Machine builders and small factories keep asking for a bigger robot than our catalogue has. They want a floor-mounted four-axis SCARA for handling and assembly indoors: 20 kg payload, 800 mm reach, 420 mm vertical stroke. Plan on 400 a year. The tool should reach 8.5 m/s, lift at 1 m/s and turn at 600°/s, with parts of up to 0.4 kg m² about the tool axis. It should repeat within ±0.03 mm, swing 240° about the base and work as close as 240 mm to the base axis in front. Conveyors often sit low, so the tool seat must get 50 mm below the mounting face.

It runs on 230 V from a separate cabinet and needs IP20 and a category 1 stop to IEC 60204-1. A load must not drop when power goes. Keep it under 60 kg and 1,300 mm high. The fixed base, without plugs, gets 350 by 280 mm. Customers' frames have four M12 holes, 205 by 215 mm apart, and two 8 mm dowels 160 mm apart, 1.5 mm behind the front bolt line (the 215 mm side). Tools clamp on a 25 mm h7 shaft end with a flat. They need 15 signal lines, a network line and three air lines. If cables run outside, people will lean on their supports: allow 250 N sideways on a fixed one and 200 N down on a moving one.

Parts and labour should come to about €7,500 without the cabinet, and tooling for the whole arm to €100,000 at most. We're a machining and assembly shop; our largest mill travels 700 mm, and I have nobody to shim or scrape faces.

The designer's answer:

**What 20 kg at 800 mm asks**

The payload alone puts 20 × 9.81 × 0.8 = 157 N m on the shoulder's bearing. With the arms it is about 300 N m at rest. The inertia about the shoulder is 20 × 0.8² = 12.8 kg m² from the payload and about 20 in all. The lift's force also acts at full reach, so the bearings are sized for it.

**Where arms, motors and cables go**

1. *Inner arm 350 mm, forearm 450 mm.* The elbow's motor and gear weigh about 5.4 kg. Equal arms of 400 mm would set them 50 mm further out and add about 3 N m of standing tilt. Such arms would fold to 194 mm from the base axis, closer than needed. The chosen split, at 152° of elbow, folds to 217 mm, which is close enough.

2. *Shoulder motor inside the pedestal, elbow motor on its own axis.* Both drive their gears directly. The pedestal is an aluminium 6063 extrusion, 186 mm wide with 6 mm walls and a 9 mm back. The raised tool seat stands at 362 mm, so full stroke takes it 58 mm below the mounting face.

3. *Cables in an arched hose outside.* Routing them through the joints needs large hollow gears and offset motors with belts. Instead, a cast gooseneck puts one swivel on the shoulder axis, and a bent bracket puts the other on the elbow axis. Seen from above, these stay 350 mm apart in every position, so the hose is never stretched.

**Turning without backlash**

4. *Strain wave gears.* A planetary gearbox with 3 arcminutes of play would let the tool move 0.00087 × 800 = 0.7 mm, far outside ±0.03 mm.

| Axis | Motor | Ratio | Rated / peak | Top speed |
|---|---|---|---|---|
| Shoulder | 1,000 W | 81 | 118 / 304 N m | 360°/s |
| Elbow | 750 W | 50 | 76 / 216 N m | 590°/s |
| Roll | 400 W | 50 | 39 / 98 N m | 684°/s |

 At peak torque the shoulder gets 304 / 20 = 15 rad/s² and stops from full speed in about 0.4 s. For the part alone, the roll needs 0.4 × 10.5 / 39 = 0.11 s to reach 600°/s at rated torque.

5. *A 580 N m crossed roller bearing at the shoulder.* The lift's rated 490 N gives 490 × 0.8 = 392 N m, and the arms bring it to about 515. The elbow's bearing takes 313 N m, against 490 × 0.45 = 221 plus the forearm's own weight. That leaves 92 N m for this weight, more than 20 kg at the quill would add.

6. *One motor adapter for both large motors.* The shoulder gear is 42 mm long and the elbow gear 56, so a 14 mm gear cover makes up the difference. The cover also closes the gear, and one adapter is made in twice the number.

**Lifting through a turning shaft**

7. *A ball screw spline as the quill.* A separate screw beside a splined shaft would need a carriage and guide above the forearm. Here one hollow 25 mm shaft does both jobs. At 1 m/s, a 10 mm lead would need 6,000 rpm at the nut; the 25 mm lead needs 2,400.

8. *A 54 to 30 tooth belt to the screw nut.* The 1.27 N m motor gives 1.27 × 1.8 × 2π / 0.025 = 575 N, or about 490 N after losses. Payload, quill and collars weigh about 212 N. Pure roll must also turn the screw nut, so the controller couples the two axes.

9. *Brakes on both small motors.* The 1.5 N m lift brake holds 1.5 × 1.8 × 2π / 0.025 = 679 N. The roll gets one too, because any turn of the spline nut would move the quill up or down through the held screw nut.

10. *A closed forearm.* The cast body has a 7 mm floor and walls that taper from 8 mm there to about 4 mm at the rim. A 5 mm bulkhead and the 7.94 mm motor deck close it against twisting. At the lowered tool, 300 N sideways would still bend the quill alone by about 4 mm.

**Stopping a runaway**

11. *A steel lug and soft steel rings at the shoulder.* Peak torque gives 304 / 0.08 = 3.8 kN, which a ring bears unharmed. A runaway crushes it over 5.7° before the arm meets the gooseneck. At an estimated 40 kN this takes 40,000 × 0.08 × 0.1 = 320 J. A full-speed swing with payload holds ½ × 20 × 6.28² = 394 J.

12. *Two M12 heads in soft sleeves at the elbow.* They stand 130 mm from its axis and see 216 / 0.13 = 1.7 kN at peak torque.

**Making 400 a year**

- Inner arm and pedestal: extruded 6063, then milled. Dies are cheap, and each length then needs only its faces, openings and holes cut.
- Forearm body and gooseneck: sand cast A356. A die for a body 594 mm long would take most of the tooling money. The castings need draft, and 2.5 mm of stock on machined seats.
- Forearm cover in PC-ABS, roll cover in ABS: injection moulded, because their rounded, drafted shapes can't be folded from sheet. They are the only two moulds.
- Foot, top plate, nut plate, stop lug, zero block and tension blocks: milled. Flanges, adapters, holder, stop parts and hose threads: turned, with mating diameters cut in one chucking where they must run true.
- Panels, hatches, end covers, motor deck, motor plates and hose bracket: laser cut, with holes tapped in jigs and the bracket bent.
- Bought: motors, gears, ball screw spline, belts, pulleys, hose, swivels, connectors and seals.

No joint is shimmed. The arm's underside is the datum for both gear seats, the forearm lies on its milled rim while its gear bores are cut, and the nut plate aligns itself.

**Building and servicing**

1. Join foot and column. Build the shoulder drive under the top plate and lower it in.
2. Set the output flange and inner arm on the gear; tighten their screws through the top hatch.
3. On the bench, fit both gears, the spline nut holder and the roll belt to the forearm. Lower in the quill with its screw nut, nut plate and lift belt, then slide on the spline nut from below.
4. Stroke the quill to align the nuts, then tighten the nut plate. Fit the deck, hook in the small motors and tension the belts.
5. Fit the elbow motor and roll cover. Bolt the forearm on through the bottom hatch, then close the inner arm's hatches and ends.
6. Fit bracket, cover, collars, gooseneck, hose and connector panel. Lay the harness in its split clamps before closing up. Set the four zeros; the roll cover and the bottom hatch come off again for this.

The encoder battery comes out on its own lid. The forearm cover lifts off along the hose once its four screws, the upper collar with its bumper and the stop cap are removed and the user panel is unscrewed and disconnected.

**Against the brief**

- Payload, reach, stroke: 20 kg, 800 mm, 420 mm. Met, with lift force limited as below.
- Tool speed: the axes give 6.28 × 0.8 + 10.3 × 0.45 = 9.7 m/s, but 8.5 m/s is missed with 20 kg on the lowered quill. The payload would pull outward with about 20 × 106 = 2.1 kN, 469 mm below the spline nut, and bend the shaft. The controller must slow the arm there; full speed with the load raised is to be tested. Full speed with it lowered would take a thicker quill with larger nuts, and larger roll and elbow gears, which may add more than the 7 kg left under your 60: is 8.5 m/s with the load raised enough for your customers?
- Lift 1.12 m/s, roll 684°/s: met.
- Part inertia 0.4 kg m²: met; rated torque brings the part alone to 600°/s in 0.11 s, and the drive's own inertia only lengthens this.
- Swing 264°; nearest work 217 mm: met. The elbow folds fully only with the arm in front of the base.
- Tool seat 58 mm below the mounting face: met.
- Repeatability ±0.03 mm: to be tested, also with 20 kg on the lowered quill, whose bending must die down first.
- Mass: specified at 53 kg, which is my sum by links and 7 kg under your 60: met by that sum. The first arm is still to be weighed.
- Height 1,181 mm with the lift against its upper stop; base 316 by 248 mm: met.
- Frame holes 205 by 215 mm apart, dowels 160 mm apart and 1.5 mm behind the front bolts; 25 mm h7 tool shaft with a flat; 15 signal lines, a network line and three air lines; 230 V: met.
- IP20: gaps are 1 mm round the spline nut and 2 mm round the hose boss; to be tested.
- Category 1 stop: the cabinet's drives must provide it; to be tested. Load held without power: met by the brakes, with 679 N at the lift against 212 N.
- Leaning hand: 250 N × 376 mm = 94 N m, with the push itself, puts up to about 460 N of slip on a gooseneck screw, and an M6 clamped at 9 kN holds about 1,080 N. The 200 N load gives the bracket 41 MPa at its harness hole, and its 5052-H32 yields at about 190 MPa. Met for these; the gooseneck casting is to be tested.
- Cost of €7,500 and tooling of €100,000: not costed yet; both need quotes for castings, moulds and bought parts before release. Sand castings, extrusions and the shared adapter serve them.
- Mill travel: the longest milled piece is 594 mm. Met. No shimming or scraping: met.

Weak spots, all to be settled before release:
- The lift could peak at 1,200 N, but that would put 540 N m on the elbow's bearing. The controller must cap it, and at long reach for the shoulder as well.
- At full speed the gears turn at 4,860, 4,917 and 5,700 rpm, slightly over their usual grease limits. The controller must cap them at the maker's limits; 8.5 m/s and 600°/s need only about 4,280, 4,330 and 5,000 rpm.
- The shoulder's ring leaves some energy to the gooseneck. At 40 kN the lug's 3 mm pocket would yield, and its screws must share the load; this needs a crash test. It can't stay as drawn: before release, the stop must take the whole 394 J, the energy of the spinning rotor and wave generator, and the motor's push short of the gooseneck, with a stronger seat for the lug, and pass that test. The model doesn't have this stronger stop yet: it still has the present rings and the 3 mm pocket.
- A full-speed elbow runaway should bend its stop screws, which are then renewed. The payload alone brings ½ × 20 × (10.3 × 0.45)² = 215 J, so they need a crash test before release too, and must be made stronger if one breaks or tears its thread.

design.py (build123d, millimetres) builds the pieces and their assembly, and ends with product, the parts list, where each made piece names the folder of its shop programs. Its other words: bodies: what moves as one, the first standing still; joins: how the copies of a body hold; joints: a tree, each at 0 in the pose drawn; after: joints that move first; stops: copies that meet at the end of a range; loops: pins that close a linkage; couples: gears, screws, belts and cables; cables: drawn only; order: each copy with the way it comes from, and how far; show: about six seconds of the product at work; stands: false if it is held, hung or bolted down; mounted: what a wall, door or bench holds; carries: the load of its use; yearly: how many are made in a year; spec: the ratings, loads, sizes and flows of such a product; drives: what moves each axis; tools: tool points with their payload; unit: two parts of one bought reducer or screw. Part 1 of 4:

FILE: design.py
"""Four-axis SCARA robot, 800 mm reach, 20 kg payload, 420 mm stroke.


Heights named Z_ are taken from the floor."""
import math
from functools import cache

from build123d import *
from build123d import SkipClean


# ---------------------------------------------------------------- axes
ARM, FOREARM, STROKE, LEAD = 350, 450, 420, 25
OVERRUN_DOWN, OVERRUN_UP = 6, 1  # past the stroke, until a bumper meets its stop
SHOULDER_POSE, ELBOW_POSE = -90, 90
SHOULDER_RANGE, ELBOW_RANGE, ROLL_RANGE = 132, 152, 360
SHOULDER_RATIO, ELBOW_RATIO, ROLL_RATIO = 81, 50, 50  # the shoulder's 80 to 1 gear gives 81 with its flexspline held

# ---------------------------------------------------------------- threads, fits, sheet
PITCH = {3: 0.5, 4: 0.7, 5: 0.8, 6: 1, 8: 1.25, 10: 1.5, 12: 1.75}
CORE = {3: 2.5, 4: 3.3, 5: 4.2, 6: 5, 8: 6.8, 12: 10.2}
CLEAR = {3: 3.4, 4: 4.5, 5: 5.5, 6: 6.6, 8: 9, 10: 11}
CAP_HEAD = {3: (5.5, 2.5), 4: (7, 3), 5: (8.5, 4), 6: (10, 5), 8: (13, 6), 10: (16, 8), 12: (18, 10)}  # ISO 4762: head, key
PILOT_PLAY, PRESS, LEAD_IN, EDGE, EDGE_BREAK = 0.04, 0.06, 0.5, 1, 0.5
THIN_SHEET, SHEET, BRACKET_SHEET, MOTOR_PLATE_T = 1.52, 1.9, 6.35, 7.94
STOCK = 2.5  # left on the castings where they are machined

# ---------------------------------------------------------------- pedestal
FOOT_FRONT, FOOT_HALF, FOOT_T, FOOT_R = -122, 124, 22, 12
FLOOR_BOLT_D, FLOOR_DOWEL_D = 14, 8  # for M12 bolts and ISO 2338 pins
FLOOR_BOLTS = [(x, y) for x in (-102.5, 102.5) for y in (-107.5, 107.5)]
FLOOR_DOWELS = [(-101, y) for y in (-80, 80)]
COLUMN_FRONT, COLUMN_BACK, COLUMN_HALF, COLUMN_CHAMFER = -103, 142, 93, 39
COLUMN_FRONT_R, COLUMN_BACK_R = 20, 8
COLUMN_WALL, BACK_WALL, PORT_R, PORT_DEPTH = 6, 9, 10, 18
PORTS = [(x, s * y) for x, y in ((-89, 46), (-60, 79), (128, 79)) for s in (-1, 1)]
COLUMN_DOWELS, DOWEL_D, DOWEL_L = [(79, s * 79) for s in (-1, 1)], 6, 16
DOWEL_FLOAT, DOWEL_SLOT_DEPTH = 1, 9
COLUMN_TIES, TIE_D, TIE_R, TIE_SINK = [(-91, 0), (103.5, -81), (103.5, 81)], 6.6, 7.5, (16, 7)  # channels for the rods that hold it while its ends are faced
SINK_D, SINK_DEPTH = 14, 9  # for M8 heads
Z_COLUMN_TOP, TOP_PLATE_T = 368, 20
Z_PEDESTAL = Z_COLUMN_TOP + TOP_PLATE_T
# The shoulder's stop: a steel lug under the arm runs in a track and meets a mild steel ring at each end. The ring bears the drive's peak torque unharmed;
# a runaway crushes it at about 40 kN over the 6 degrees that are left before the gooseneck, which takes some 300 J, and it is then renewed.
STOP_TRACK_R, STOP_TRACK_W, STOP_TRACK_DEPTH, STOP_FREE = 80, 20, 8, 0.3  # STOP_FREE: degrees between the range and the stop
LUG_W, LUG_H, LUG_SUNK, LUG_R, LUG_PLAY, LUG_ANGLE, LUG_SCREW_ANGLE, LUG_SINK_D = 18, 16.5, 3, 3, 0.05, 19, 7.5, 13.5  # angles to each side
CRUSH_D, CRUSH_BORE, CRUSH_H, CRUSH_SUNK = 21, 9, 15, 13
NOTCH_W, NOTCH_DEPTH = 3.2, 3  # the shoulder's zero mark
ZERO_X, ZERO_L, ZERO_H, ZERO_T, ZERO_PITCH = 79, 43, 22, 6, 28
Z_ZERO = Z_COLUMN_TOP + TOP_PLATE_T / 2

# ---------------------------------------------------------------- connector panel
Z_PANEL, PANEL_W, PANEL_H, PANEL_WINDOW, WINDOW_R = 146, 146, 220, (118, 192), 10  # the shoulder motor comes out through the window
PANEL_SCREWS = [(u, v) for u in (-66, 66) for v in (-100, 0, 100)]
POWER_AT, ENCODER_AT, BASE_USER_AT, BASE_NETWORK_AT, EARTH_AT = (-28, -70), (28, -70), (-26, -34), (14, -34), (40, -34)
BASE_AIR6_AT, BASE_AIR4_AT = [(-28, -8), (0, -8)], (28, -8)
BATTERY_AT, BATTERY_D, BATTERY_L, CLIP_T, CLIP_W, CLIP_REACH = (0, 28), 14.5, 50.5, 1.2, 10, 14
LID_AT, LID_SIZE, LID_WINDOW, LID_PITCH, CLINCH_D = (0, 25), (92, 42), (64, 34), 80, 5.4  # the battery comes out on its lid, and the panel stays shut
BOARD_AT, BOARD_L, BOARD_W, BOARD_T, STANDOFF_H, STANDOFF_D = (0, 68), 96, 48, 1.6, 10, 4.2
BOARD_HOLES = [(u, v) for u in (-44, 44) for v in (-20, 20)]
BOARD_PLUGS = {"Shoulder": (-30, 12), "Elbow": (-10, 12), "Lift": (10, 12), "Roll": (30, 12), "socket": (-4, -14), "battery": (26, -14)}
PLUG_H = 8
# bulkhead fittings: thread, pitch, head across, head height, length behind the panel's face, bore, nut across flats, nut height
BULKHEADS = {"power": (40, 1.5, 48, 24, 20, 30, 46, 7), "socket": (25, 1.5, 32, 20, 20, 17, 30, 5), "network": (12, 1, 16, 6, 18, 8, 15, 3), "button": (12, 1, 17, 7, 20, 0, 15, 3),
             "air 6": (14, 1, 18, 9, 20, 6, 17, 4), "air 4": (12, 1, 15, 7, 18, 4, 15, 3)}
DSUB_CUT, DSUB_SHELL, DSUB_PITCH = (30.5, 13), (27.5, 10.7), 33.3  # D-sub 15, IEC 60807 shell size A: cut-out for front mounting, rear shell

# ---------------------------------------------------------------- gooseneck
Z_NECK_TOP, NECK_CAP_T, NECK_CAP_FRONT, NECK_CAP_BACK, NECK_CAP_HALF, NECK_CAP_FALL = 702, 18, -38, 48, 35, 19
NECK_IN, NECK_OUT, NECK_WALL, NECK_R, NECK_DRAFT = 143, 192, 5, 6, 2
NECK_HALVES, Z_NECK_BEND, NECK_BEND_R, NECK_LEAN, NECK_REACH = (19, 36), 521, 45, 60, 112  # half widths inside and outside the bend
WAIST_IN, WAIST_HALF, Z_WAIST = 147, 13, (488, 504)  # behind the arm the inner edge stands back, which gives the shoulder's stop its travel
# the head: inner edge (x, z), outer edge (x, z), half width at the inner and at the outer edge
HEAD_ROWS = [(6, 622, 62, 671, 22, 33), (-12, 624, 54, 676, 25, 32), (-27, 637, 47, 680, 27, 31), (-33, 661, 42, 684, 28, 31), (-34, 689, 38, 691, 28, 31)]
HEAD_BORE_ROWS = [(8, 627, 59, 666, 17, 27), (-10, 629, 51, 671, 20, 26), (-23, 640, 44, 675, 22, 25), (-28, 660, 38, 679, 22, 25), (-29, 680, 32, 682, 22, 25)]
Z_NECK_FOOT, Z_NECK_SHOULDER, NECK_FLANGE_T, NECK_FLANGE_HALF, NECK_SEAT_T = 286, 366, 14, 57, 11
NECK_SCREWS = [(y, z) for y in (-48, 48) for z in (298, 354)]
Z_NECK_WINDOW, NECK_WINDOW, Z_COLUMN_GROMMET, CLAMP_SINK = 330, (36, 40), 326, (8, 4.5)
PEDESTAL_EARTH = (100, -45)  # under the top plate

# ---------------------------------------------------------------- hose
FITTING_THREAD, FITTING_PITCH, FITTING_THREAD_L, FITTING_BORE = 50, 1.5, 12, 42  # M50 x 1.5 conduit thread, EN 60423
BUSH_D, BUSH_L = 57, 14  # carries that thread in the gooseneck
FITTING_AF, FITTING_HEX_H, FITTING_NECK_D, FITTING_NECK_H, FITTING_D, FITTING_H = 58, 16, 57, 31, 63, 55
HOSE_D, HOSE_BORE, HOSE_RIB, HOSE_PITCH, HOSE_GRIP = 60, 50, 1.2, 8, 18
GROMMET_HOLE, GROMMET_COLLAR_D, CLAMP_D, CLAMP_T, CLAMP_PITCH, CLAMP_EAR_R = 36, 40, 46, 10, 59, 5.5  # the harness clamps
HOSE_WAY = [(1, 815), (15, 888), (56, 962), (120, 1006), (185, 1017), (250, 1002), (305, 962), (339, 904)]  # (y, z)

# ---------------------------------------------------------------- inner arm
Z_ARM, ARM_H, ARM_HALF, ARM_CROWN, ARM_R, ARM_TAIL, ARM_NOSE = 394, 102, 86, 4, 5, 83, 75
ARM_DECK, ARM_SIDE, ARM_INNER_R, ACCESS_D, OUTPUT_SUNK = 11, 4.5, 13, 110, 2
WEB_X, WEB_T, WEB_R = 60, 4, 2.5  # three webs tie the decks together at both reducers
END_SCREWS = [(x, z) for x in (-79, 79) for z in (8.5, ARM_H - 8.5)]
HATCH_W, HATCH_L, HATCH_R = 158, 142, 7
HATCH_SCREWS = [(x, y) for x in (-71, 71) for y in (-64, 64)]
ELBOW_STOPS, SLEEVE_D = [(x, 222) for x in (-23, 23)], 21  # M12 heads in soft sleeves, which the keel meets; a runaway bends them, and they are renewed
ZERO_PIN, ZERO_PIN_D, ZERO_PIN_DEPTH = (17.5, 66), 6, 9  # across and along from the elbow: a gauge pin through arm and keel gives its zero
POINTER_W, POINTER_H = 3, 2.5
ARM_TIES = [(x, y) for x in (-48, 48) for y in (-56, ARM + 56)]  # it is bolted down through them to be milled
ARM_STOCK, ARM_SINK = 1, (16, 5)  # the underside is faced over the sunk bolts, as the datum of both reducer seats

# ---------------------------------------------------------------- elbow gear: size 32 cup unit, for a tilting moment of 313 N m; z from its output face
OUTPUT_D, OUTPUT_PCD, OUTPUT_N, OUTPUT_THREAD, OUTPUT_DEPTH = 90, 68, 8, 10, 15
UNIT_D, UNIT_SEAT, UNIT_FLANGE_D, UNIT_FLANGE_T, UNIT_PCD, UNIT_N, UNIT_L = 113, 28, 138, 12, 125, 12, 56
FLEX_D, WAVE_WEB = 80, 33
ADAPTER_D, ADAPTER_T, ADAPTER_SPIGOT_D, ADAPTER_SPIGOT_H, ADAPTER_PCD = 112, 16, 84, 3, 102
UNIT_SEAL, MOTOR_SEAL = (88, 2, 2.8, 1.5), (74, 1.5, 2.1, 1.15)  # O-rings: bore, cord, groove's width and depth

# ---------------------------------------------------------------- shoulder gear: size 32 hat unit, for a tilting moment of 580 N m; z from its output face
HAT_OUTPUT_D, HAT_OUTPUT_PCD, HAT_OUTPUT_N, HAT_OUTPUT_DEPTH = 110, 100, 16, 8
HAT_D, HAT_SEAT, HAT_L, HAT_PCD, HAT_N, HAT_PILOT = 142, 15, 42, 132, 12, 3
OUTPUT_FLANGE_D, OUTPUT_FLANGE_T, HAT_COVER_D, SHOULDER_BORE = 118, 10, 150, 120
OUTPUT_SEAL, HAT_SEAL = (84, 2, 2.8, 1.5), (118, 2, 2.8, 1.5)

# ---------------------------------------------------------------- servo motors
# frame, flange, pilot, bolt circle, screw, shaft, shaft length, key
FRAME_80, FRAME_60 = (80, 8, 70, 90, 6, 19, 35, 6), (60, 6, 50, 70, 5, 14, 30, 5)
SHOULDER_STATOR, ELBOW_STATOR, SMALL_STATOR, BRAKE_L, ENCODER_L = 104, 90, 68, 27, 24

# ---------------------------------------------------------------- forearm body; x from the elbow, z from its underside
Z_BODY, BODY_H, BODY_DRAFT = 514, 87, 1.5
NOSE_R, TAIL_X, TAIL_Y, TAIL_R, FLANK_R = 64, 45, 42, 35, 1400
BODY_WALL, BODY_FLOOR, BODY_FILLET, POCKET_DRAFT = 8, 7, 2.5, 1
PAD_R, PAD_H, KEEL_HALF, KEEL_TOE, KEEL_HEEL = 70, 12, 27, -256, -228
TROUGH_X, TROUGH_L, TROUGH_W, TROUGH_FLOOR = -166, 144, 40, 1
LOW_SEAT, HIGH_SEAT, UNIT_SEAT_R = 8, 76, 70.5
COVER_SCREW_X, COVER_SCREW_IN, COVER_BOSS_R = (-397, 44), 10, 6.5
ROLL_SEAT, ROLL_RECESS_D, ROLL_RING_R, ROLL_RING_H, HAND_HOLE = 14, 116, 64, 30, 60  # the belts are reached through the hand hole, under the roll cover's tail
BOSS_W, BOSS_OVER, SEAT_IN, SEAT_CUTTER = 13, 5.5, 7.8, 19.05  # bosses on the walls carry nut plate and motor deck; sizes named _IN count from the outline
BULKHEAD_X, BULKHEAD_T = -82, 5  # with the motor deck it makes a closed box of the body
TOOLING_HOLES, TOOLING_D = [(-372, 16), (-260, -52), (-110, -52), (-110, 52)], 6  # they locate the casting and bolt it down in both set-ups
ROLL_MARK, ELBOW_MARK = (55, 72), (72, 82)  # zero slots in the underside, from and to so far from each axis

# ---------------------------------------------------------------- belts, HTD 5M, and the motors' deck
BELT_PITCH, BELT_BACK, BELT_LAND = 5, 1.168, 0.572
BELT_TOOTH = [(0.58, 1.942), (1.069, 1.608), (1.436, 0.969), (1.8, 0)]
ROLL_BELT, LIFT_BELT = (34, 34, 140, 9), (54, 30, 148, 15)  # teeth on the quill's side, on the motor, on the belt; width
Z_ROLL_BELT, Z_LIFT_BELT, Z_PULLEY_HUB, PULLEY_HUB_D = 562.5, 579, 600, 29
MOTOR_Y = 35  # roll and lift motor stand side by side, each outside the other's belt
DECK_X, DECK_IN, DECK_R, DECK_SCREW_X, DECK_SCREW_IN, DECK_WINDOW = (-364, -72), 8.5, 5, (-350, -270, -190, BULKHEAD_X), 16, 60
GAUGE_HOLES, GAUGE_HOLE_D = [(-312, y) for y in (-47, 47)], 30  # over each belt's outer span, for the tension meter
PLATE_L, PLATE_W, PLATE_R, SLOT_TRAVEL, SLOT_W = 112, 66, 5, 10, 5.8
PLATE_SLOTS = [(x, y) for x in (-40, 40) for y in (-24, 24)]
SLOT_WASHER_D, SLOT_WASHER_T = 10, 1  # captive washers bridge the slots, ISO 10673 type N
BLOCK_GAP, BLOCK_L, BLOCK_W, BLOCK_H, BLOCK_PITCH, TENSION_SCREW_L = 6, 10, 34, 10, 22, 25

# ---------------------------------------------------------------- roll gear: size 25 hollow unit, closed and greased, with its own input bearings; z from its seat toward the output
ROLL_FLANGE_D, ROLL_FLANGE_T, ROLL_PCD, ROLL_N = 115, 9, 102, 12
ROLL_BODY_D, ROLL_BODY_DEPTH, ROLL_FACE, ROLL_INPUT_END = 90, 27.5, 21, -33.5
ROLL_OUTPUT_D, ROLL_OUTPUT_PCD, ROLL_OUTPUT_DEPTH, ROLL_PILOT_D, ROLL_PILOT_DEPTH = 76, 57, 6, 40, 2
ROLL_SHAFT_D, ROLL_BORE, ROLL_INPUT_D, ROLL_INPUT_PCD, ROLL_INPUT_DEPTH = 35, 29, 42, 35.5, 4.5
HOLDER_D, HOLDER_H, HOLDER_BORE, HOLDER_SINK, HOLDER_TURN, HOLDER_MARK_H = 70, 25, 36, (7.5, 5.5), 15, 6  # carries the spline nut under the output

# ---------------------------------------------------------------- quill
QUILL_D, QUILL_BORE, Z_TOOL, Z_QUILL_TOP, Z_LOWER_STOP = 25, 18, 362, 1180, 407  # tool seat 25 h7
QUILL_THREAD, QUILL_PITCH, QUILL_THREAD_L = 24, 1.5, 20  # the upper collar is screwed on, since it stops a falling load
SPLINE_NUT_D, Z_SPLINE_NUT = 42, 411
SPLINE_FLANGE_D, SPLINE_FLANGE_T, SPLINE_PCD, SPLINE_N, SPLINE_THREAD, SPLINE_THREAD_DEPTH = 62, 6, 52, 6, 5, 11.5  # the flange carries the roll's torque by friction
SPLINE_ANGLES, BALL_D, BALL_PCD = (20, 160, 200, 340), 4, 26.6
COLLAR_D, LOWER_COLLAR_H, UPPER_COLLAR_H, COLLAR_SLIT, COLLAR_SCREW_R, COLLAR_SEAT, COLLAR_NOTCH = 42, 12, 19, 1.5, 16.3, 5.5, 7.4
BUMPER_D, BUMPER_BORE, BUMPER_T, UPPER_BUMPER_T = 33, 24.4, 3, 6
NUT_PLATE_T, NUT_PLATE_BACK, NUT_PLATE_NOTCH_R, NUT_SCREW_X, NUT_SCREW_IN = 12, 82, 15, (24, 74), 13  # x from the quill
NUT_RING_D, NUT_FLANGE_D, NUT_FLANGE_T, NUT_PCD, NUT_SPIGOT_D, NUT_HUB_D, NUT_HUB_PCD, NUT_D, NUT_HUB_DROP = 58, 76, 7, 67, 50, 44, 34, 40, 19
TUBE_D, TUBE_BORE, TUBE_FLANGE_T, TUBE_LID_T = 48, 43, 6, 10
CAP_D, CAP_H, CAP_BORE, CAP_PCD, CAP_SINK, CAP_GAP = 56, 18, 27, 38, 8, 1

# ---------------------------------------------------------------- forearm cover; x from the elbow, z from the seam
COVER_IN, COVER_STEP, COVER_WALL, COVER_DRAFT, COVER_H, COVER_EDGE_R = 4.5, 3.5, 3, 2, 197, 5
BROW_X, SLOPE, TOP_FALL = -120, 20.5, 0.3
CREASE = [(-530, 38), (-400, 86), (-280, 124), (-170, 150), (-90, 159), (40, 161)]
BOSS_R, BOSS_H = 28.5, 109
GROOVE_R, GROOVE_OUT, GROOVE_DRAFT, GROOVE_FLOOR_R = 8.5, 3, 1.5, 1
COVER_ROUND, CREASE_ROUNDS = 1.5, (2, 1.2)  # corners are rounded by half the wall; behind the crease, its hollow corner and its edge
USER_X, USER_L, USER_W, USER_WINDOW = -262, 176, 76, (138, 52)
USER_SCREWS = [(u, v) for u in (-81, 81) for v in (-30, 30)]
AIR4_AT, AIR6_AT, BUTTON_AT, NETWORK_AT, USER_AT = (-58, 0), [(-28, -13), (-28, 13)], (0, -13), (0, 13), (44, 0)
HOSE_BOSS_D, HOSE_BOSS_H, HOSE_HOLE = 68, 14, 72  # the cover lifts over the fitting and along the hose
BRACKET_W, BRACKET_FOOT, BRACKET_WEB, BRACKET_NOSE, BRACKET_R = 100, -115, -72, 40, 10
BRACKET_SCREWS, BRACKET_SCREW_HOLE = [(-106, y) for y in (-38, 0, 38)], 6
Z_BRACKET_GROMMET, FOREARM_EARTH = 726, (36, 690)
LIMITER_D, LIMITER_L, LIMITER_FLANGE_D, LIMITER_FLANGE_T, LIMITER_HOLE, INSERT_D = 6, 3, 9, 0.8, 7, 4  # metal in the covers' screw holes

# ---------------------------------------------------------------- roll cover; x from the quill, z from the forearm's underside
TEAL_WALL, TEAL_DRAFT, TEAL_HOLE = 2.5, 1.5, 44
TEAL_STEPS = [(49.5, 9), (47.5, 24), (45, 43), (37, 47), (33.5, 58)]  # radius, depth
TEAL_EDGE_R, TEAL_ROUND, TEAL_STEP_R, TEAL_SLOPE_R = 4, 1.3, 0.5, 12  # round the floors, in hollow corners, on the steps, at both ends of the slope
TEAL_LEDGE = 1.8  # under the drum's narrow steps, so that the rounded wall stays even
TEAL_DRUM, TEAL_DEPTH = TEAL_STEPS[2], TEAL_STEPS[-1][1]
TEAL_TAIL_X, TEAL_TAIL_R, TEAL_TAIL_DEPTH, TEAL_SLOPE_X, EAR_R, EAR_EDGE_R = 120, 31.5, 26, (60, 110), 6.5, 1.2
TEAL_SCREWS = [(x, s * y) for x, y in ((30, 56), (TEAL_TAIL_X, 38)) for s in (-1, 1)]


# ================================================================ sizes that follow
def belt_span(belt):
    """Distance between the pulleys of a belt."""
    r1, r2 = (n * BELT_PITCH / (2 * math.pi) for n in belt[:2])
    span = belt[2] * BELT_PITCH / 2
    for _ in range(30):
        a = math.asin((r1 - r2) / span)
        span = (belt[2] * BELT_PITCH - r1 * (math.pi + 2 * a) - r2 * (math.pi - 2 * a)) / (2 * math.cos(a))
    return span


def ring(pcd, count, start=0):
    """Points on a bolt circle."""
    return on_circle(pcd, [start + 360 * k / count for k in range(count)])


def on_circle(pcd, angles):
    return [(pcd / 2 * math.cos(math.radians(a)), pcd / 2 * math.sin(math.radians(a))) for a in angles]


def shifted(points, dx, dy=0):
    return [(x + dx, y + dy) for x, y in points]


def flank_centre():
    """Centre of the arc of the forearm's +y flank, which touches the nose and the tail corner."""
    nose, tail = Vector(-FOREARM, 0), Vector(TAIL_X, TAIL_Y)
    a, b, span = FLANK_R - NOSE_R, FLANK_R - TAIL_R, (tail - nose).length
    along, way = (a * a - b * b + span * span) / (2 * span), (tail - nose).normalized()
    return nose + way * along + Vector(way.Y, -way.X) * math.sqrt(a * a - along * along)


def half_width(x):
    centre = flank_centre()
    return centre.Y + math.sqrt(FLANK_R ** 2 - (x - centre.X) ** 2)


def by_flanks(xs, inset):
    """Pairs of points, so far inside the forearm's outline."""
    return [(x, s * round(half_width(x) - inset, 1)) for x in xs for s in (-1, 1)]


def slope_height(x):
    return COVER_H - (BROW_X - x) * math.tan(math.radians(SLOPE))


STOP_ANGLE = SHOULDER_RANGE + STOP_FREE + LUG_ANGLE + math.degrees(math.asin(CRUSH_D / 2 / STOP_TRACK_R))
CRUSH_RINGS = on_circle(2 * STOP_TRACK_R, (180 + STOP_ANGLE, 180 - STOP_ANGLE))
LUG_SCREWS = on_circle(2 * STOP_TRACK_R, (90 - LUG_SCREW_ANGLE, 90 + LUG_SCREW_ANGLE))
HAT_OUTPUT_SCREWS, OUTPUT_SCREWS = ring(HAT_OUTPUT_PCD, HAT_OUTPUT_N, 180 / HAT_OUTPUT_N), ring(OUTPUT_PCD, OUTPUT_N, 180 / OUTPUT_N)  # astride the middle web
ROLL_OUTPUT_SCREWS, SPLINE_SCREWS = ring(ROLL_OUTPUT_PCD, ROLL_N, HOLDER_TURN), ring(SPLINE_PCD, SPLINE_N)
HAT_COVER_T = UNIT_L - HAT_L  # so that both motors take the same adapter
ROLL_ANGLE, LIFT_ANGLE = (math.degrees(math.asin(y / belt_span(b))) for b, y in ((ROLL_BELT, -MOTOR_Y), (LIFT_BELT, MOTOR_Y)))
MOTORS = [shifted(on_circle(2 * belt_span(b), [a]), -FOREARM)[0] for b, a in ((ROLL_BELT, ROLL_ANGLE), (LIFT_BELT, LIFT_ANGLE))]  # roll, lift
BLOCK_X = -PLATE_L / 2 - BLOCK_GAP - BLOCK_L / 2  # from the motor
BLOCK_SCREWS = [(BLOCK_X, s * BLOCK_PITCH / 2) for s in (-1, 1)]
COVER_SCREWS, DECK_SCREWS = by_flanks(COVER_SCREW_X, COVER_SCREW_IN), by_flanks(DECK_SCREW_X, DECK_SCREW_IN)
NUT_PLATE_SCREWS = shifted(by_flanks([x - FOREARM for x in NUT_SCREW_X], NUT_SCREW_IN), FOREARM)  # from the quill
CLAMP_SCREWS, HOSE_BOSS_SCREWS = ring(CLAMP_PITCH, 2, 90), ring(CLAMP_PITCH, 2)  # the hose boss is held by both pairs
WEB_SCREWS = [FOREARM_EARTH, *[(y, Z_BRACKET_GROMMET) for _, y in CLAMP_SCREWS]]  # (y, z)
LANES = ring(21.6, 8) + on_circle(7, (60, -60, 180)) + on_circle(26.6, (22.5, -22.5))  # places in the harness
LANE_D = (6, 6, 5, 6, 6, 6, 5, 6, 5, 5, 4, 3, 3)
COLUMN_H, Z_SEAM = Z_COLUMN_TOP - FOOT_T, Z_BODY + BODY_H
Z_ROLL_UNIT, Z_HIGH_SEAT = Z_BODY + ROLL_SEAT, Z_BODY + HIGH_SEAT
Z_DECK, Z_SPLINE_FLANGE = Z_HIGH_SEAT + MOTOR_PLATE_T, Z_ROLL_UNIT - ROLL_FACE - HOLDER_H
Z_NUT_FLANGE = Z_HIGH_SEAT + NUT_PLATE_T
Z_TUBE, Z_CAP = Z_NUT_FLANGE + NUT_FLANGE_T, Z_SEAM + BOSS_H + CAP_GAP
Z_NUT_HUB, Z_ROLL_INPUT = Z_NUT_FLANGE - NUT_HUB_DROP, Z_ROLL_UNIT - ROLL_INPUT_END
Z_ELBOW_FITTING = Z_SEAM + COVER_H + 0.5
Z_BRACKET_TOP = Z_ELBOW_FITTING - HOSE_BOSS_H
TUBE_H, BRACKET_H = Z_CAP - Z_TUBE, Z_BRACKET_TOP - Z_DECK
USER_PLANE = Plane((USER_X, 0, slope_height(USER_X)), x_dir=(math.cos(math.radians(SLOPE)), 0, math.sin(math.radians(SLOPE))),
                   z_dir=(-math.sin(math.radians(SLOPE)), 0, math.cos(math.radians(SLOPE))))
UP, DOWN = (Align.CENTER, Align.CENTER, Align.MIN), (Align.CENTER, Align.CENTER, Align.MAX)


# ================================================================ features
def above(z, points):
    """Places on a face that looks up: holes and screws go down from them."""
    return [Pos(x, y, z) for x, y in points]


def below(z, points):
    return [Pos(x, y, z) * Rot(180, 0, 0) for x, y in points]


def facing(normal, points):
    return [Plane(p, z_dir=normal).location for p in points]


def on(frames, places):
    """Each of the places, in each of the frames."""
    return [frame * place for frame in (frames if isinstance(frames, list) else [frames]) for place in places]


def bore(places, d, depth):
    with Locations(*places):
        Cylinder(d / 2, depth, align=DOWN, mode=Mode.SUBTRACT)


def tap(places, m, depth):
    """A blind thread, with its core hole two pitches deeper."""
    bore(places, m, depth)
    bore(places, CORE[m], depth + 2 * PITCH[m])


def lead_in(places, d):
    with Locations(*places):
        Cone(d / 2 - 1, d / 2 + LEAD_IN, 1 + LEAD_IN, align=DOWN, mode=Mode.SUBTRACT)


def dowel_slot(at, d):
    """The second dowel of a pair stands in a slot along y, which takes up their distance."""
    with BuildSketch() as slot:
        with Locations(at):
            SlotCenterToCenter(DOWEL_FLOAT, d + PILOT_PLAY, rotation=90)
    return slot.sketch


def turned(profile, mode=Mode.ADD):
    """Revolves a half section of (diameter, z) corners about z."""
    with BuildSketch(Plane.XZ) as half:
        Polygon(*[(d / 2, z) for d, z in profile], align=None)
    revolve(half.sketch, Axis.Z, mode=mode)


def rounded(size, r, at=(0, 0), plane=Plane.XY, turn=0):
    with BuildSketch(plane) as outline:
        with Locations(at):
            RectangleRounded(*size, r, rotation=turn)
    return outline.sketch


def cutter_run(points, d):
    """What a cutter of that diameter sweeps on its way through the points."""
    with BuildSketch() as swept:
        for a, b in zip(points, points[1:]):
            with Locations(((a[0] + b[0]) / 2, (a[1] + b[1]) / 2)):
                SlotCenterToCenter(math.dist(a, b), d, rotation=math.degrees(math.atan2(b[1] - a[1], b[0] - a[0])))
    return swept.sketch


def side_view(corners):
    with BuildSketch(Plane.XZ) as outline:
        Polygon(*corners, align=None)
    return outline.sketch


def sharp_edges(part, hollow):
    """A part's hollow corners, or else the edges that stand out."""
    sides = {}
    for face in part.faces():
        for edge in face.edges():
            sides.setdefault(edge, []).append(face.normal_at(edge @ 0.5))
    turn = {edge: n[0].cross(n[-1]).dot(edge % 0.5) for edge, n in sides.items()}
    return ShapeList(edge for edge in sides if abs(turn[edge]) > 0.3 and (turn[edge] < 0) == hollow)


# ================================================================ pedestal
def column_outline(inset=0):
    front, back, half = COLUMN_FRONT + inset, COLUMN_BACK - BACK_WALL * bool(inset), COLUMN_HALF - inset
    cut = COLUMN_CHAMFER - inset * (2 - math.sqrt(2))
    with BuildSketch() as outline:
        Polygon((front, cut - half), (front + cut, -half), (back, -half), (back, half), (front + cut, half), (front, half - cut), align=None)
        fillet(outline.vertices().filter_by(lambda v: v.X < 0), COLUMN_FRONT_R - inset)
        fillet(outline.vertices().filter_by(lambda v: v.X > back - 0.1), max(COLUMN_BACK_R - inset, 2))
    return outline.sketch


def column_section():
    """The extruded section: a tube with solid ports for screws and dowels."""
    with BuildSketch() as room:
        add(column_outline(COLUMN_WALL))
        with Locations(*PORTS, *COLUMN_DOWELS):
            Circle(PORT_R, mode=Mode.SUBTRACT)
        with Locations(*COLUMN_TIES):
            Circle(TIE_R, mode=Mode.SUBTRACT)
    with BuildSketch() as section:
        add(column_outline())
        add(room.faces().sort_by(SortBy.AREA)[-1], mode=Mode.SUBTRACT)
        with Locations(*COLUMN_TIES):
            Circle(TIE_D / 2, mode=Mode.SUBTRACT)
    return section.sketch


def foot_outline():
    return rounded((COLUMN_BACK - FOOT_FRONT, 2 * FOOT_HALF), FOOT_R, ((COLUMN_BACK + FOOT_FRONT) / 2, 0))


def make_foot_plate():
    with BuildPart() as foot:
        extrude(foot_outline(), FOOT_T)
        chamfer(foot.edges().filter_by(Plane.XY), EDGE_BREAK)
        for holes, d in ((FLOOR_BOLTS, FLOOR_BOLT_D), (FLOOR_DOWELS, FLOOR_DOWEL_D)):
            bore(above(FOOT_T, holes), d, FOOT_T)
            lead_in(above(FOOT_T, holes) + below(0, holes), d)
        bore(above(FOOT_T, COLUMN_DOWELS[:1]), DOWEL_D, FOOT_T)
        lead_in(above(FOOT_T, COLUMN_DOWELS[:1]), DOWEL_D)
        extrude(Pos(0, 0, FOOT_T) * dowel_slot(COLUMN_DOWELS[1], DOWEL_D), -DOWEL_SLOT_DEPTH, mode=Mode.SUBTRACT)
        bore(above(FOOT_T, PORTS), CLEAR[8], FOOT_T)
        bore(below(0, PORTS), SINK_D, SINK_DEPTH)
        lead_in(below(0, PORTS), SINK_D)
    return foot.part


def make_column():
    with BuildPart() as column:
        extrude(column_section(), COLUMN_H)
        chamfer(column.faces().sort_by(Axis.Z)[0].outer_wire().edges(), EDGE_BREAK)
        tap(above(COLUMN_H, PORTS) + below(0, PORTS), 8, PORT_DEPTH)
        bore(above(COLUMN_H, COLUMN_DOWELS) + below(0, COLUMN_DOWELS), DOWEL_D, DOWEL_L / 2)
        bore(above(COLUMN_H, COLUMN_DOWELS) + below(0, COLUMN_DOWELS), DOWEL_D - 0.2, DOWEL_L / 2 + 2)
        with Locations(*above(COLUMN_H, COLUMN_TIES), *below(0, COLUMN_TIES)):
            Cylinder(TIE_SINK[0] / 2, TIE_SINK[1], align=DOWN, mode=Mode.SUBTRACT)
            with Locations((0, 0, -TIE_SINK[1])):  # the drill's point
                Cone(0, TIE_SINK[0] / 2, 0.3 * TIE_SINK[0], align=DOWN, mode=Mode.SUBTRACT)
        back = Plane.YZ.offset(COLUMN_BACK)
        extrude(rounded(PANEL_WINDOW, WINDOW_R, (0, Z_PANEL - FOOT_T), back), -BACK_WALL, mode=Mode.SUBTRACT)
        bore(facing((1, 0, 0), [(COLUMN_BACK, 0, Z_COLUMN_GROMMET - FOOT_T)]), GROMMET_HOLE, BACK_WALL)
        clamp = facing((1, 0, 0), [(COLUMN_BACK, y, Z_COLUMN_GROMMET - FOOT_T) for _, y in CLAMP_SCREWS])
        bore(clamp, CLEAR[4], BACK_WALL)
        bore(clamp, *CLAMP_SINK)
        bore(facing((1, 0, 0), [(COLUMN_BACK, u, Z_PANEL + v - FOOT_T) for u, v in PANEL_SCREWS]), 4, BACK_WALL)
        bore(facing((1, 0, 0), [(COLUMN_BACK, y, z - FOOT_T) for y, z in NECK_SCREWS]), 6, BACK_WALL)
    return column.part


def make_top_plate():
    with BuildPart() as plate:
        extrude(column_outline(), TOP_PLATE_T)
        bore(above(TOP_PLATE_T, [(0, 0)]), SHOULDER_BORE, TOP_PLATE_T)
        bore(below(0, [(0, 0)]), HAT_D, HAT_PILOT)
        lead_in(below(0, [(0, 0)]), HAT_D)
        tap(below(HAT_PILOT, ring(HAT_PCD, HAT_N)), 5, 10.5)
        bore(below(0, COLUMN_DOWELS[:1]), DOWEL_D, TOP_PLATE_T)
        lead_in(below(0, COLUMN_DOWELS[:1]), DOWEL_D)
        extrude(dowel_slot(COLUMN_DOWELS[1], DOWEL_D), DOWEL_SLOT_DEPTH, mode=Mode.SUBTRACT)
        tap(below(0, [PEDESTAL_EARTH]), 4, 10)
        bore(above(TOP_PLATE_T, PORTS), CLEAR[8], TOP_PLATE_T)
        bore(above(TOP_PLATE_T, PORTS), SINK_D, SINK_DEPTH)
        with BuildSketch(Plane.XY.offset(TOP_PLATE_T)):  # track of the arm's stop lug
            with BuildLine(mode=Mode.PRIVATE) as track:
                ThreePointArc(CRUSH_RINGS[0], (-STOP_TRACK_R, 0), CRUSH_RINGS[1])
            SlotArc(track.edge(), STOP_TRACK_W)
        extrude(amount=-STOP_TRACK_DEPTH, mode=Mode.SUBTRACT)
        bore(above(TOP_PLATE_T, CRUSH_RINGS), CRUSH_D, CRUSH_SUNK)
        lead_in(above(TOP_PLATE_T, CRUSH_RINGS), CRUSH_D)
        extrude(Pos(0, 0, TOP_PLATE_T) * cutter_run([(0, -COLUMN_HALF), (0, NOTCH_DEPTH - COLUMN_HALF)], NOTCH_W), -NOTCH_DEPTH, mode=Mode.SUBTRACT)
        tap(facing((0, -1, 0), [(ZERO_X + s * ZERO_PITCH / 2, -COLUMN_HALF, TOP_PLATE_T / 2) for s in (-1, 1)]), 5, 10)
    return plate.part


def pressed_ring_profile(d, bore_d, height):
    """Tight in a bore of d, with a lead-in below."""
    d, c = d + PRESS, LEAD_IN
    return [(bore_d, 0), (d - 2 * c, 0), (d, c), (d, height), (bore_d, height)]


def make_crush_ring():
    with BuildPart() as crush:
        turned(pressed_ring_profile(CRUSH_D, CRUSH_BORE, CRUSH_H))
    return crush.part


def make_zero_block():
    """The mastering gauge rests on it when the shoulder is zeroed."""
    with BuildPart() as block:
        extrude(rounded((ZERO_L, ZERO_H), 2), ZERO_T)
        bore(above(ZERO_T, ring(ZERO_PITCH, 2)), CLEAR[5], ZERO_T)
        bore(above(ZERO_T, ring(ZERO_PITCH, 2)), 9.5, ZERO_T / 2)
    return block.part


def panel_holes(bulkheads):
    """Round holes (x, y, d) for a panel's bulkhead fittings."""
    return [(*at, BULKHEADS[kind][0] + 0.4) for kind, at in bulkheads]


CLIP_AT, LID_SCREWS = (BATTERY_AT[0], BATTERY_AT[1] - CLIP_REACH), shifted(ring(LID_PITCH, 2), *LID_AT)
CONNECTOR_HOLES = (panel_holes([("power", POWER_AT), ("socket", ENCODER_AT), ("network", BASE_NETWORK_AT), ("air 4", BASE_AIR4_AT), *[("air 6", at) for at in BASE_AIR6_AT]])
                   + [(*at, CLEAR[4]) for at in (*PANEL_SCREWS, EARTH_AT)] + [(*at, STANDOFF_D) for at in shifted(BOARD_HOLES, *BOARD_AT)] + [(*at, CLINCH_D) for at in LID_SCREWS])
USER_HOLES = (panel_holes([("button", BUTTON_AT), ("network", NETWORK_AT), ("air 4", AIR4_AT), *[("air 6", at) for at in AIR6_AT]])
              + [(*at, CLEAR[3]) for at in USER_SCREWS])


def panel(size, thickness, holes, dsub, windows=()):
    with BuildPart() as sheet:
        with BuildSketch():
            RectangleRounded(*size, 5)
            for x, y, d in holes:
                with Locations((x, y)):
                    Circle(d / 2, mode=Mode.SUBTRACT)
            with Locations(dsub):
                RectangleRounded(*DSUB_CUT, 3, mode=Mode.SUBTRACT)
                SlotCenterToCenter(DSUB_PITCH, CLEAR[3], mode=Mode.SUBTRACT)
            for window in windows:
                add(window, mode=Mode.SUBTRACT)
        extrude(amount=thickness)
    return sheet.part


def make_connector_panel():
    return panel((PANEL_W, PANEL_H), SHEET, CONNECTOR_HOLES, BASE_USER_AT, [rounded(LID_WINDOW, 4, LID_AT)])


def make_battery_lid():
    """x and y as on the connector panel."""
    with BuildPart() as lid:
        extrude(rounded(LID_SIZE, 5, LID_AT), SHEET)
        bore(above(SHEET, [*LID_SCREWS, CLIP_AT]), CLEAR[4], SHEET)
    return lid.part


def make_encoder_board():
    with BuildPart() as board:
        Box(BOARD_L, BOARD_W, BOARD_T, align=UP)
        bore(above(BOARD_T, BOARD_HOLES), 3.2, BOARD_T)
    return board.part


def neck_section(xi, zi, xo, zo, inner, outer, r):
    """Across the duct: narrow on the inside of the bend, wide at the back, drafted from y = 0."""
    depth, lean = math.hypot(xo - xi, zo - zi), math.tan(math.radians(NECK_DRAFT + 1))
    way = Vector(xo - xi, 0, zo - zi).normalized()
    with BuildSketch(Plane((xi, 0, zi), x_dir=way, z_dir=way.cross(Vector(0, 1, 0)))) as section:
        Polygon((0, 0), (inner * lean, -inner), (depth - outer * lean, -outer), (depth, 0), (depth - outer * lean, outer), (inner * lean, inner), align=None)
        fillet(section.vertices().filter_by(lambda v: abs(v.Y) > 1), r)
    return section.sketch.face()


def neck_duct(z0, wall, head, r):
    """Upright from z0, a bend, the leaning run and the head; with a wall, the passage in it."""
    inner, outer = (half - wall * 1.1 for half in NECK_HALVES)
    depth, x = NECK_OUT - NECK_IN, NECK_IN - NECK_BEND_R

    def row(angle, run=0):
        c, s = math.cos(math.radians(angle)), math.sin(math.radians(angle))
        edges = [(x + shift + radius * c - run * s, Z_NECK_BEND + shift + radius * s + run * c) for shift, radius in ((0, NECK_BEND_R + wall), (depth, NECK_BEND_R - wall))]
        return *edges[0], *edges[1], inner, outer - 2 * bool(run)

    bend, reach = [row(NECK_LEAN * k / 4) for k in range(5)], row(NECK_LEAN, NECK_REACH)
    foot, waist = ((WAIST_IN + wall, z, NECK_OUT - wall, z, inner + WAIST_HALF - NECK_HALVES[0], outer) for z in (z0, Z_WAIST[0]))
    upright = (NECK_IN + wall, Z_WAIST[1], NECK_OUT - wall, Z_WAIST[1], inner, outer)
    with BuildPart() as duct:
        for rows in ([foot, waist], [waist, upright], [upright, bend[0]], bend, [bend[-1], reach], [reach, *head]):
            loft([neck_section(*one_row, r) for one_row in rows], ruled=len(rows) == 2, clean=False)
    return duct.part


def drafted_block(corners, half, r):
    """A block of that side view, drafted to both sides from y = 0."""
    with BuildSketch(Plane.XZ) as outline:
        Polygon(*corners, align=None)
        fillet(outline.vertices(), r)
    with BuildPart() as block:
        extrude(outline.sketch, half, both=True, taper=NECK_DRAFT)
    return block.part


@cache
def gooseneck_skin():
    """The casting's outside, with stock on the flange and on the cap."""
    z_cap, seat = Z_NECK_TOP - NECK_CAP_T, COLUMN_BACK - STOCK - 2
    with BuildPart() as skin:
        add(neck_duct(Z_NECK_WINDOW, 0, HEAD_ROWS, NECK_R))
        add(drafted_block([(NECK_CAP_FRONT, z_cap), (NECK_CAP_BACK + 21, z_cap - NECK_CAP_FALL), (NECK_CAP_BACK - 1, Z_NECK_TOP + STOCK + 1), (NECK_CAP_FRONT, Z_NECK_TOP + STOCK + 1)], NECK_CAP_HALF, 2))
        add(drafted_block([(seat + 1, Z_NECK_FOOT + 9), (NECK_OUT + 2, Z_NECK_FOOT + 9), (NECK_OUT + 2, Z_NECK_SHOULDER - 10), (seat + 1, Z_NECK_SHOULDER - 10)], 37, 5))
        add(drafted_block([(seat, Z_NECK_FOOT), (COLUMN_BACK + NECK_FLANGE_T, Z_NECK_FOOT), (COLUMN_BACK + NECK_FLANGE_T, Z_NECK_SHOULDER), (seat, Z_NECK_SHOULDER)], NECK_FLANGE_HALF, 3))
    return skin.part


@cache
def gooseneck_room(prints=6):
    """The cable passage, running out past both mouths."""
    with BuildPart() as room:
        add(neck_duct(Z_NECK_FOOT + 17, NECK_WALL, HEAD_BORE_ROWS, 4))
        with Locations((0, 0, Z_NECK_TOP - NECK_CAP_T - 12)):
            Cylinder(FITTING_BORE / 2, NECK_CAP_T + 12 + prints, align=UP)
        extrude(rounded(NECK_WINDOW, WINDOW_R, (0, Z_NECK_WINDOW), Plane.YZ.offset(COLUMN_BACK - prints)), prints + 24)
    return room.part


@cache
def gooseneck_faced():
    with BuildPart() as neck:
        add(gooseneck_skin())
        add(gooseneck_room(), mode=Mode.SUBTRACT)
        with Locations((0, 0, Z_NECK_TOP)):
            Box(200, 200, 10, align=UP, mode=Mode.SUBTRACT)
        with Locations((COLUMN_BACK - 10, 0, Z_NECK_WINDOW)):
            Box(20, 140, 120, mode=Mode.SUBTRACT)
    return neck.part


def neck_seats(neck):
    """The two milled faces: the cap's top and the flange."""
    return neck.faces().sort_by(Axis.Z)[-1], neck.faces().filter_by(Plane.YZ).filter_by_position(Axis.X, COLUMN_BACK - 0.1, COLUMN_BACK + 0.1)[0]


def make_gooseneck():
    with BuildPart() as neck:
        add(gooseneck_faced())
        chamfer([edge for seat in neck_seats(neck) for edge in seat.outer_wire().edges()], EDGE_BREAK)
        bore(above(Z_NECK_TOP, [(0, 0)]), BUSH_D, BUSH_L)
        lead_in(above(Z_NECK_TOP, [(0, 0)]), BUSH_D)
        screws = facing((1, 0, 0), [(COLUMN_BACK + NECK_FLANGE_T, y, z) for y, z in NECK_SCREWS])
        bore(screws, CLEAR[6], NECK_FLANGE_T)
        bore(screws, 12, NECK_FLANGE_T - NECK_SEAT_T)
    return neck.part


def make_hose_bush():
    with BuildPart() as bush:
        turned(pressed_ring_profile(BUSH_D, FITTING_THREAD, BUSH_L))
    return bush.part


# ================================================================ inner arm
def arm_outline(half, bottom, top, crown, r):
    with BuildSketch() as outline:
        with BuildLine():
            Line((-half, bottom), (half, bottom))
            ThreePointArc((half, bottom), (half + crown, ARM_H / 2), (half, top))
            Line((half, top), (-half, top))
            ThreePointArc((-half, top), (-half - crown, ARM_H / 2), (-half, bottom))
        make_face()
        fillet(outline.vertices(), r)
    return outline.sketch


def arm_section():
    """The extruded section: thick decks for the reducers, three webs between them, thin crowned sides."""
    with BuildSketch() as cells:
        add(arm_outline(ARM_HALF + ARM_CROWN / 2 - ARM_SIDE, ARM_DECK, ARM_H - ARM_DECK, ARM_CROWN / 2, ARM_INNER_R))
        with Locations(*[(x, ARM_H / 2) for x in (-WEB_X, 0, WEB_X)]):
            Rectangle(WEB_T, ARM_H, mode=Mode.SUBTRACT)
        fillet(cells.vertices().filter_by(lambda v: abs(v.X) < WEB_X + WEB_T), WEB_R)
    with BuildSketch() as section:
        add(arm_outline(ARM_HALF, 0, ARM_H, ARM_CROWN, ARM_R))
        add(cells.sketch, mode=Mode.SUBTRACT)
    return section.sketch


def lug_outline(play=0):
    """A stretch of the stop's track, on +y."""
    inner, outer = (2 * STOP_TRACK_R + s * (LUG_W + 2 * play) for s in (-1, 1))
    half = LUG_ANGLE + math.degrees(play / STOP_TRACK_R)
    with BuildSketch() as outline:
        with BuildLine():
            arcs = [ThreePointArc(*on_circle(d, (90 - half, 90, 90 + half))) for d in (inner, outer)]
            for end in (0, 1):
                Line(arcs[0] @ end, arcs[1] @ end)
        make_face()
        fillet(outline.vertices(), LUG_R + play)
    return outline.sketch


def make_inner_arm():
    pin = shifted([ZERO_PIN], 0, ARM)
    with BuildPart() as arm:
        with BuildSketch(Plane.XZ.offset(ARM_TAIL)):
            add(arm_section())
        extrude(amount=-(ARM_TAIL + ARM + ARM_NOSE))
        for seat, z_seat, hatch, z_hatch, y, d, holes, m in ((below, 0, above, ARM_H, 0, OUTPUT_FLANGE_D, HAT_OUTPUT_SCREWS, 5),
                                                             (above, ARM_H, below, 0, ARM, OUTPUT_D, OUTPUT_SCREWS, OUTPUT_THREAD)):
            bore(seat(z_seat, [(0, y)]), d, OUTPUT_SUNK)
            lead_in(seat(z_seat, [(0, y)]), d)
            bore(seat(z_seat, shifted(holes, 0, y)), CLEAR[m], ARM_DECK)
            bore(hatch(z_hatch, [(0, y)]), ACCESS_D, ARM_DECK + 0.5)
            bore(hatch(z_hatch, shifted(HATCH_SCREWS, 0, y)), 5, ARM_DECK + 1)
        bore(above(ARM_H, ARM_TIES), TIE_D, ARM_H)
        bore(below(0, ARM_TIES), *ARM_SINK)
        with Locations(*below(ARM_SINK[1], ARM_TIES)):  # the drill's point
            Cone(0, ARM_SINK[0] / 2, 0.3 * ARM_SINK[0], align=DOWN, mode=Mode.SUBTRACT)
        bore(above(ARM_H, ELBOW_STOPS), 12, ARM_DECK)
        bore(above(ARM_H, pin), ZERO_PIN_D, ARM_DECK)
        bore(below(0, pin), CLEAR[ZERO_PIN_D], ARM_DECK)
        extrude(lug_outline(LUG_PLAY), LUG_SUNK, dir=(0, 0, 1), mode=Mode.SUBTRACT)
        bore(below(0, LUG_SCREWS), 8, ARM_DECK)
        tap(facing((0, -1, 0), [(x, -ARM_TAIL, z) for x, z in END_SCREWS]) + facing((0, 1, 0), [(x, ARM + ARM_NOSE, z) for x, z in END_SCREWS]), 5, 10)
    return arm.part


def make_stop_lug():
    """x and y from the shoulder."""
    with BuildPart() as lug:
        extrude(lug_outline(), LUG_H, dir=(0, 0, 1))
        bore(below(0, LUG_SCREWS), CLEAR[8], LUG_H)
        bore(below(0, LUG_SCREWS), LUG_SINK_D, SINK_DEPTH)
    return lug.part


def make_end_cover():
    with BuildPart() as cover:
        with BuildSketch():
            add(arm_outline(ARM_HALF, 0, ARM_H, ARM_CROWN, ARM_R))
            Rectangle(POINTER_W, 2 * POINTER_H)  # points at the zero mark
            with Locations(*END_SCREWS):
                Circle(CLEAR[5] / 2, mode=Mode.SUBTRACT)
        extrude(amount=SHEET)
    return cover.part


def make_hatch():
    with BuildPart() as hatch:
        extrude(rounded((HATCH_W, HATCH_L), HATCH_R), SHEET)
        bore(above(SHEET, HATCH_SCREWS), CLEAR[5], SHEET)
    return hatch.part


def seal_groove(seal, z, way):
    """Corners of an O-ring's groove in the face at z, from the inside out."""
    middle, width, floor = seal[0] + seal[1], seal[2], z + way * seal[3]
    return [(middle - width, z), (middle - width, floor), (middle + width, floor), (middle + width, z)]

def adapter_profile():
    pilot, spigot, c = FRAME_80[2], ADAPTER_SPIGOT_D - PILOT_PLAY, LEAD_IN
    return [(pilot, -ADAPTER_SPIGOT_H), (spigot - 2 * c, -ADAPTER_SPIGOT_H), (spigot, c - ADAPTER_SPIGOT_H), (spigot, 0), *seal_groove(UNIT_SEAL, 0, 1),
            (ADAPTER_D - 2 * c, 0), (ADAPTER_D, c), (ADAPTER_D, ADAPTER_T - c), (ADAPTER_D - 2 * c, ADAPTER_T), *seal_groove(MOTOR_SEAL, ADAPTER_T, -1)[::-1],
            (pilot + 2 * c, ADAPTER_T), (pilot, ADAPTER_T - c)]


def make_motor_adapter():
    with BuildPart() as adapter:
        turned(adapter_profile())
        bore(above(ADAPTER_T, ring(ADAPTER_PCD, 4)), CLEAR[5], ADAPTER_T)
        tap(above(ADAPTER_T, ring(FRAME_80[3], 4, 45)), 6, 10)
    return adapter.part


def make_output_flange():
    """Closes the shoulder gear's output side and carries the arm; z = 0 lies on the gear."""
    d, c = OUTPUT_FLANGE_D - PILOT_PLAY, LEAD_IN
    with BuildPart() as flange:
        turned([(0, -OUTPUT_FLANGE_T), (d - 2 * c, -OUTPUT_FLANGE_T), (d, c - OUTPUT_FLANGE_T), (d, HAT_PILOT), (HAT_OUTPUT_D + 2 * c, HAT_PILOT), (HAT_OUTPUT_D, HAT_PILOT - c),
                (HAT_OUTPUT_D, 0), *seal_groove(OUTPUT_SEAL, 0, -1)[::-1], (0, 0)])
        bore(above(0, HAT_OUTPUT_SCREWS), CLEAR[5], OUTPUT_FLANGE_T)
    return flange.part


def make_gear_cover():
    """Closes the shoulder gear's motor side and carries the adapter; z = 0 lies on the gear."""
    c = LEAD_IN
    with BuildPart() as cover:
        turned([(ADAPTER_SPIGOT_D, 0), *seal_groove(HAT_SEAL, 0, 1), (HAT_D, 0), (HAT_D, c - HAT_PILOT), (HAT_D + 2 * c, -HAT_PILOT), (HAT_COVER_D, -HAT_PILOT),
                (HAT_COVER_D, HAT_COVER_T - c), (HAT_COVER_D - 2 * c, HAT_COVER_T), (ADAPTER_SPIGOT_D + 2 * c, HAT_COVER_T), (ADAPTER_SPIGOT_D, HAT_COVER_T - c)])
        bore(above(HAT_COVER_T, ring(HAT_PCD, HAT_N)), CLEAR[5], HAT_COVER_T)
        tap(above(HAT_COVER_T, ring(ADAPTER_PCD, 4)), 5, 10.3)
    return cover.part


# ================================================================ forearm
def forearm_plan(inset=0, z=0):
    """Round nose, long convex flanks, square tail."""
    centre, nose, tail = flank_centre(), Vector(-FOREARM, 0), Vector(TAIL_X, TAIL_Y)
    a, b = (centre + (p - centre).normalized() * (FLANK_R - inset) for p in (nose, tail))
    back = TAIL_X + TAIL_R - inset
    with BuildSketch(Plane.XY.offset(z)) as plan:
        with BuildLine():
            ThreePointArc((a.X, a.Y), (nose.X - NOSE_R + inset, 0), (a.X, -a.Y))
            for s in (-1, 1):
                RadiusArc((a.X, s * a.Y), (b.X, s * b.Y), s * (FLANK_R - inset))
                RadiusArc((b.X, s * b.Y), (back, s * TAIL_Y), s * (TAIL_R - inset))
            Line((back, -TAIL_Y), (back, TAIL_Y))
        make_face()
    return plan.sketch


def lean(height, angle):
    return height * math.tan(math.radians(angle))


def post(at, z0, z1, r, angle=POCKET_DRAFT, mode=Mode.ADD):
    """A drafted round from z0 to z1; r is its radius at z1, where it is narrowest."""
    wide = r + lean(abs(z1 - z0), angle)
    with Locations((*at, min(z0, z1))):
        Cone(*((wide, r) if z1 > z0 else (r, wide)), abs(z1 - z0), align=UP, mode=mode)


def island(size, at, z0, z1, r=4, angle=POCKET_DRAFT, mode=Mode.ADD, turn=0):
    """A drafted block from z0 to z1; size is taken at z1, where it is smallest."""
    grow = lean(abs(z1 - z0), angle)
    loft([rounded([v + 2 * g for v in size], r + g, at, Plane.XY.offset(z), turn) for z, g in ((z0, grow), (z1, 0))], ruled=True, mode=mode)


def wall_boss(first, last):
    """Takes a boss out of the room: it holds the screws from first to last, and runs into the wall."""
    way = math.atan2(last[1] - first[1], last[0] - first[0])
    depth, out = 2 * DECK_SCREW_IN, math.copysign(DECK_SCREW_IN - BOSS_OVER, first[1])
    middle = ((first[0] + last[0]) / 2 - out * math.sin(way), (first[1] + last[1]) / 2 + out * math.cos(way))
    island((math.dist(first, last) + BOSS_W, depth), middle, BODY_FLOOR - 1, HIGH_SEAT + STOCK, mode=Mode.SUBTRACT, turn=math.degrees(way))


@cache
def forearm_casting():
    """The body as cast, parted at its underside, with stock on its seats; the roll gear's boss is solid, and feeds the nose."""
    rim, quill, foot = BODY_H + STOCK, (-FOREARM, 0), BODY_FLOOR - 1
    with BuildPart() as room:
        loft([forearm_plan(BODY_WALL, BODY_FLOOR), forearm_plan(BODY_WALL - lean(rim + 1 - BODY_FLOOR, POCKET_DRAFT), rim + 1)], ruled=True)
        for at in COVER_SCREWS:
            post(at, foot, rim + 2, COVER_BOSS_R, mode=Mode.SUBTRACT)
        post(quill, foot, ROLL_RING_H, ROLL_RING_R, 3, Mode.SUBTRACT)
        for side in (0, 1):
            wall_boss(*shifted(NUT_PLATE_SCREWS[side::2], *quill))
        for at in DECK_SCREWS:
            wall_boss(at, at)
        island((BULKHEAD_T, 3 * half_width(BULKHEAD_X)), (BULKHEAD_X, 0), foot, HIGH_SEAT + STOCK, r=2, mode=Mode.SUBTRACT)
    with BuildPart() as keel:
        island((2 * -KEEL_TOE, 2 * KEEL_HALF - 1), (0, 0), 0, -PAD_H, r=KEEL_HALF - 2, angle=3)
        extrude(side_view([(KEEL_TOE, 0), (KEEL_HEEL, -PAD_H), (0, -PAD_H), (0, 0)]), 2 * KEEL_HALF, both=True, mode=Mode.INTERSECT)
    with BuildPart() as body:
        loft([forearm_plan(), forearm_plan(lean(rim, BODY_DRAFT), rim)], ruled=True)
        add(room.part, mode=Mode.SUBTRACT)
        add(keel.part)
        post((0, 0), 0, -PAD_H - STOCK, PAD_R - 1.2, 5)
        post((0, 0), foot, LOW_SEAT + STOCK, UNIT_SEAT_R - 4, 10)
        island((TROUGH_L, TROUGH_W), (TROUGH_X, 0), BODY_FLOOR + 1, TROUGH_FLOOR, r=12, angle=3, mode=Mode.SUBTRACT)
        for z in (LOW_SEAT + STOCK + 1, -PAD_H - STOCK - 1):
            post((0, 0), z, 0, UNIT_D / 2 - STOCK - 0.8, 2, Mode.SUBTRACT)
        post((TEAL_TAIL_X - FOREARM, 0), BODY_FLOOR + 1, -1, HAND_HOLE / 2 - 1.5, 3, Mode.SUBTRACT)
        for z in (0, TROUGH_FLOOR, BODY_FLOOR):
            fillet(body.edges().filter_by(lambda e: all(abs(v.Z - z) < 0.01 for v in (e @ 0, e @ 0.5, e @ 1))).filter_by(lambda e: e.is_interior), BODY_FILLET)
    return body.part


def seat_runs():
    """The cutter's runs over the wall bosses, round the cover's screw posts, and over the bulkhead."""
    inset, gap = SEAT_IN + SEAT_CUTTER / 2, COVER_BOSS_R + SEAT_CUTTER / 2
    front = by_flanks((NUT_SCREW_X[0] - FOREARM - BOSS_W, COVER_SCREW_X[0] - gap), inset)
    inside = by_flanks([COVER_SCREW_X[0] + s * gap for s in (-1, 1)], COVER_SCREW_IN + gap + 1)
    back = by_flanks((COVER_SCREW_X[0] + gap, *DECK_SCREW_X, BULKHEAD_X + BOSS_W), inset)
    return [*[run[side::2] for run in (front, inside, back) for side in (0, 1)], by_flanks([BULKHEAD_X], inset + 1)]


def zero_slots():
    """Each slot's ends, and the height of the face that it is cut into."""
    return [([(r - FOREARM, 0) for r in ROLL_MARK], 0), ([(-r, 0) for r in ELBOW_MARK], -PAD_H)]
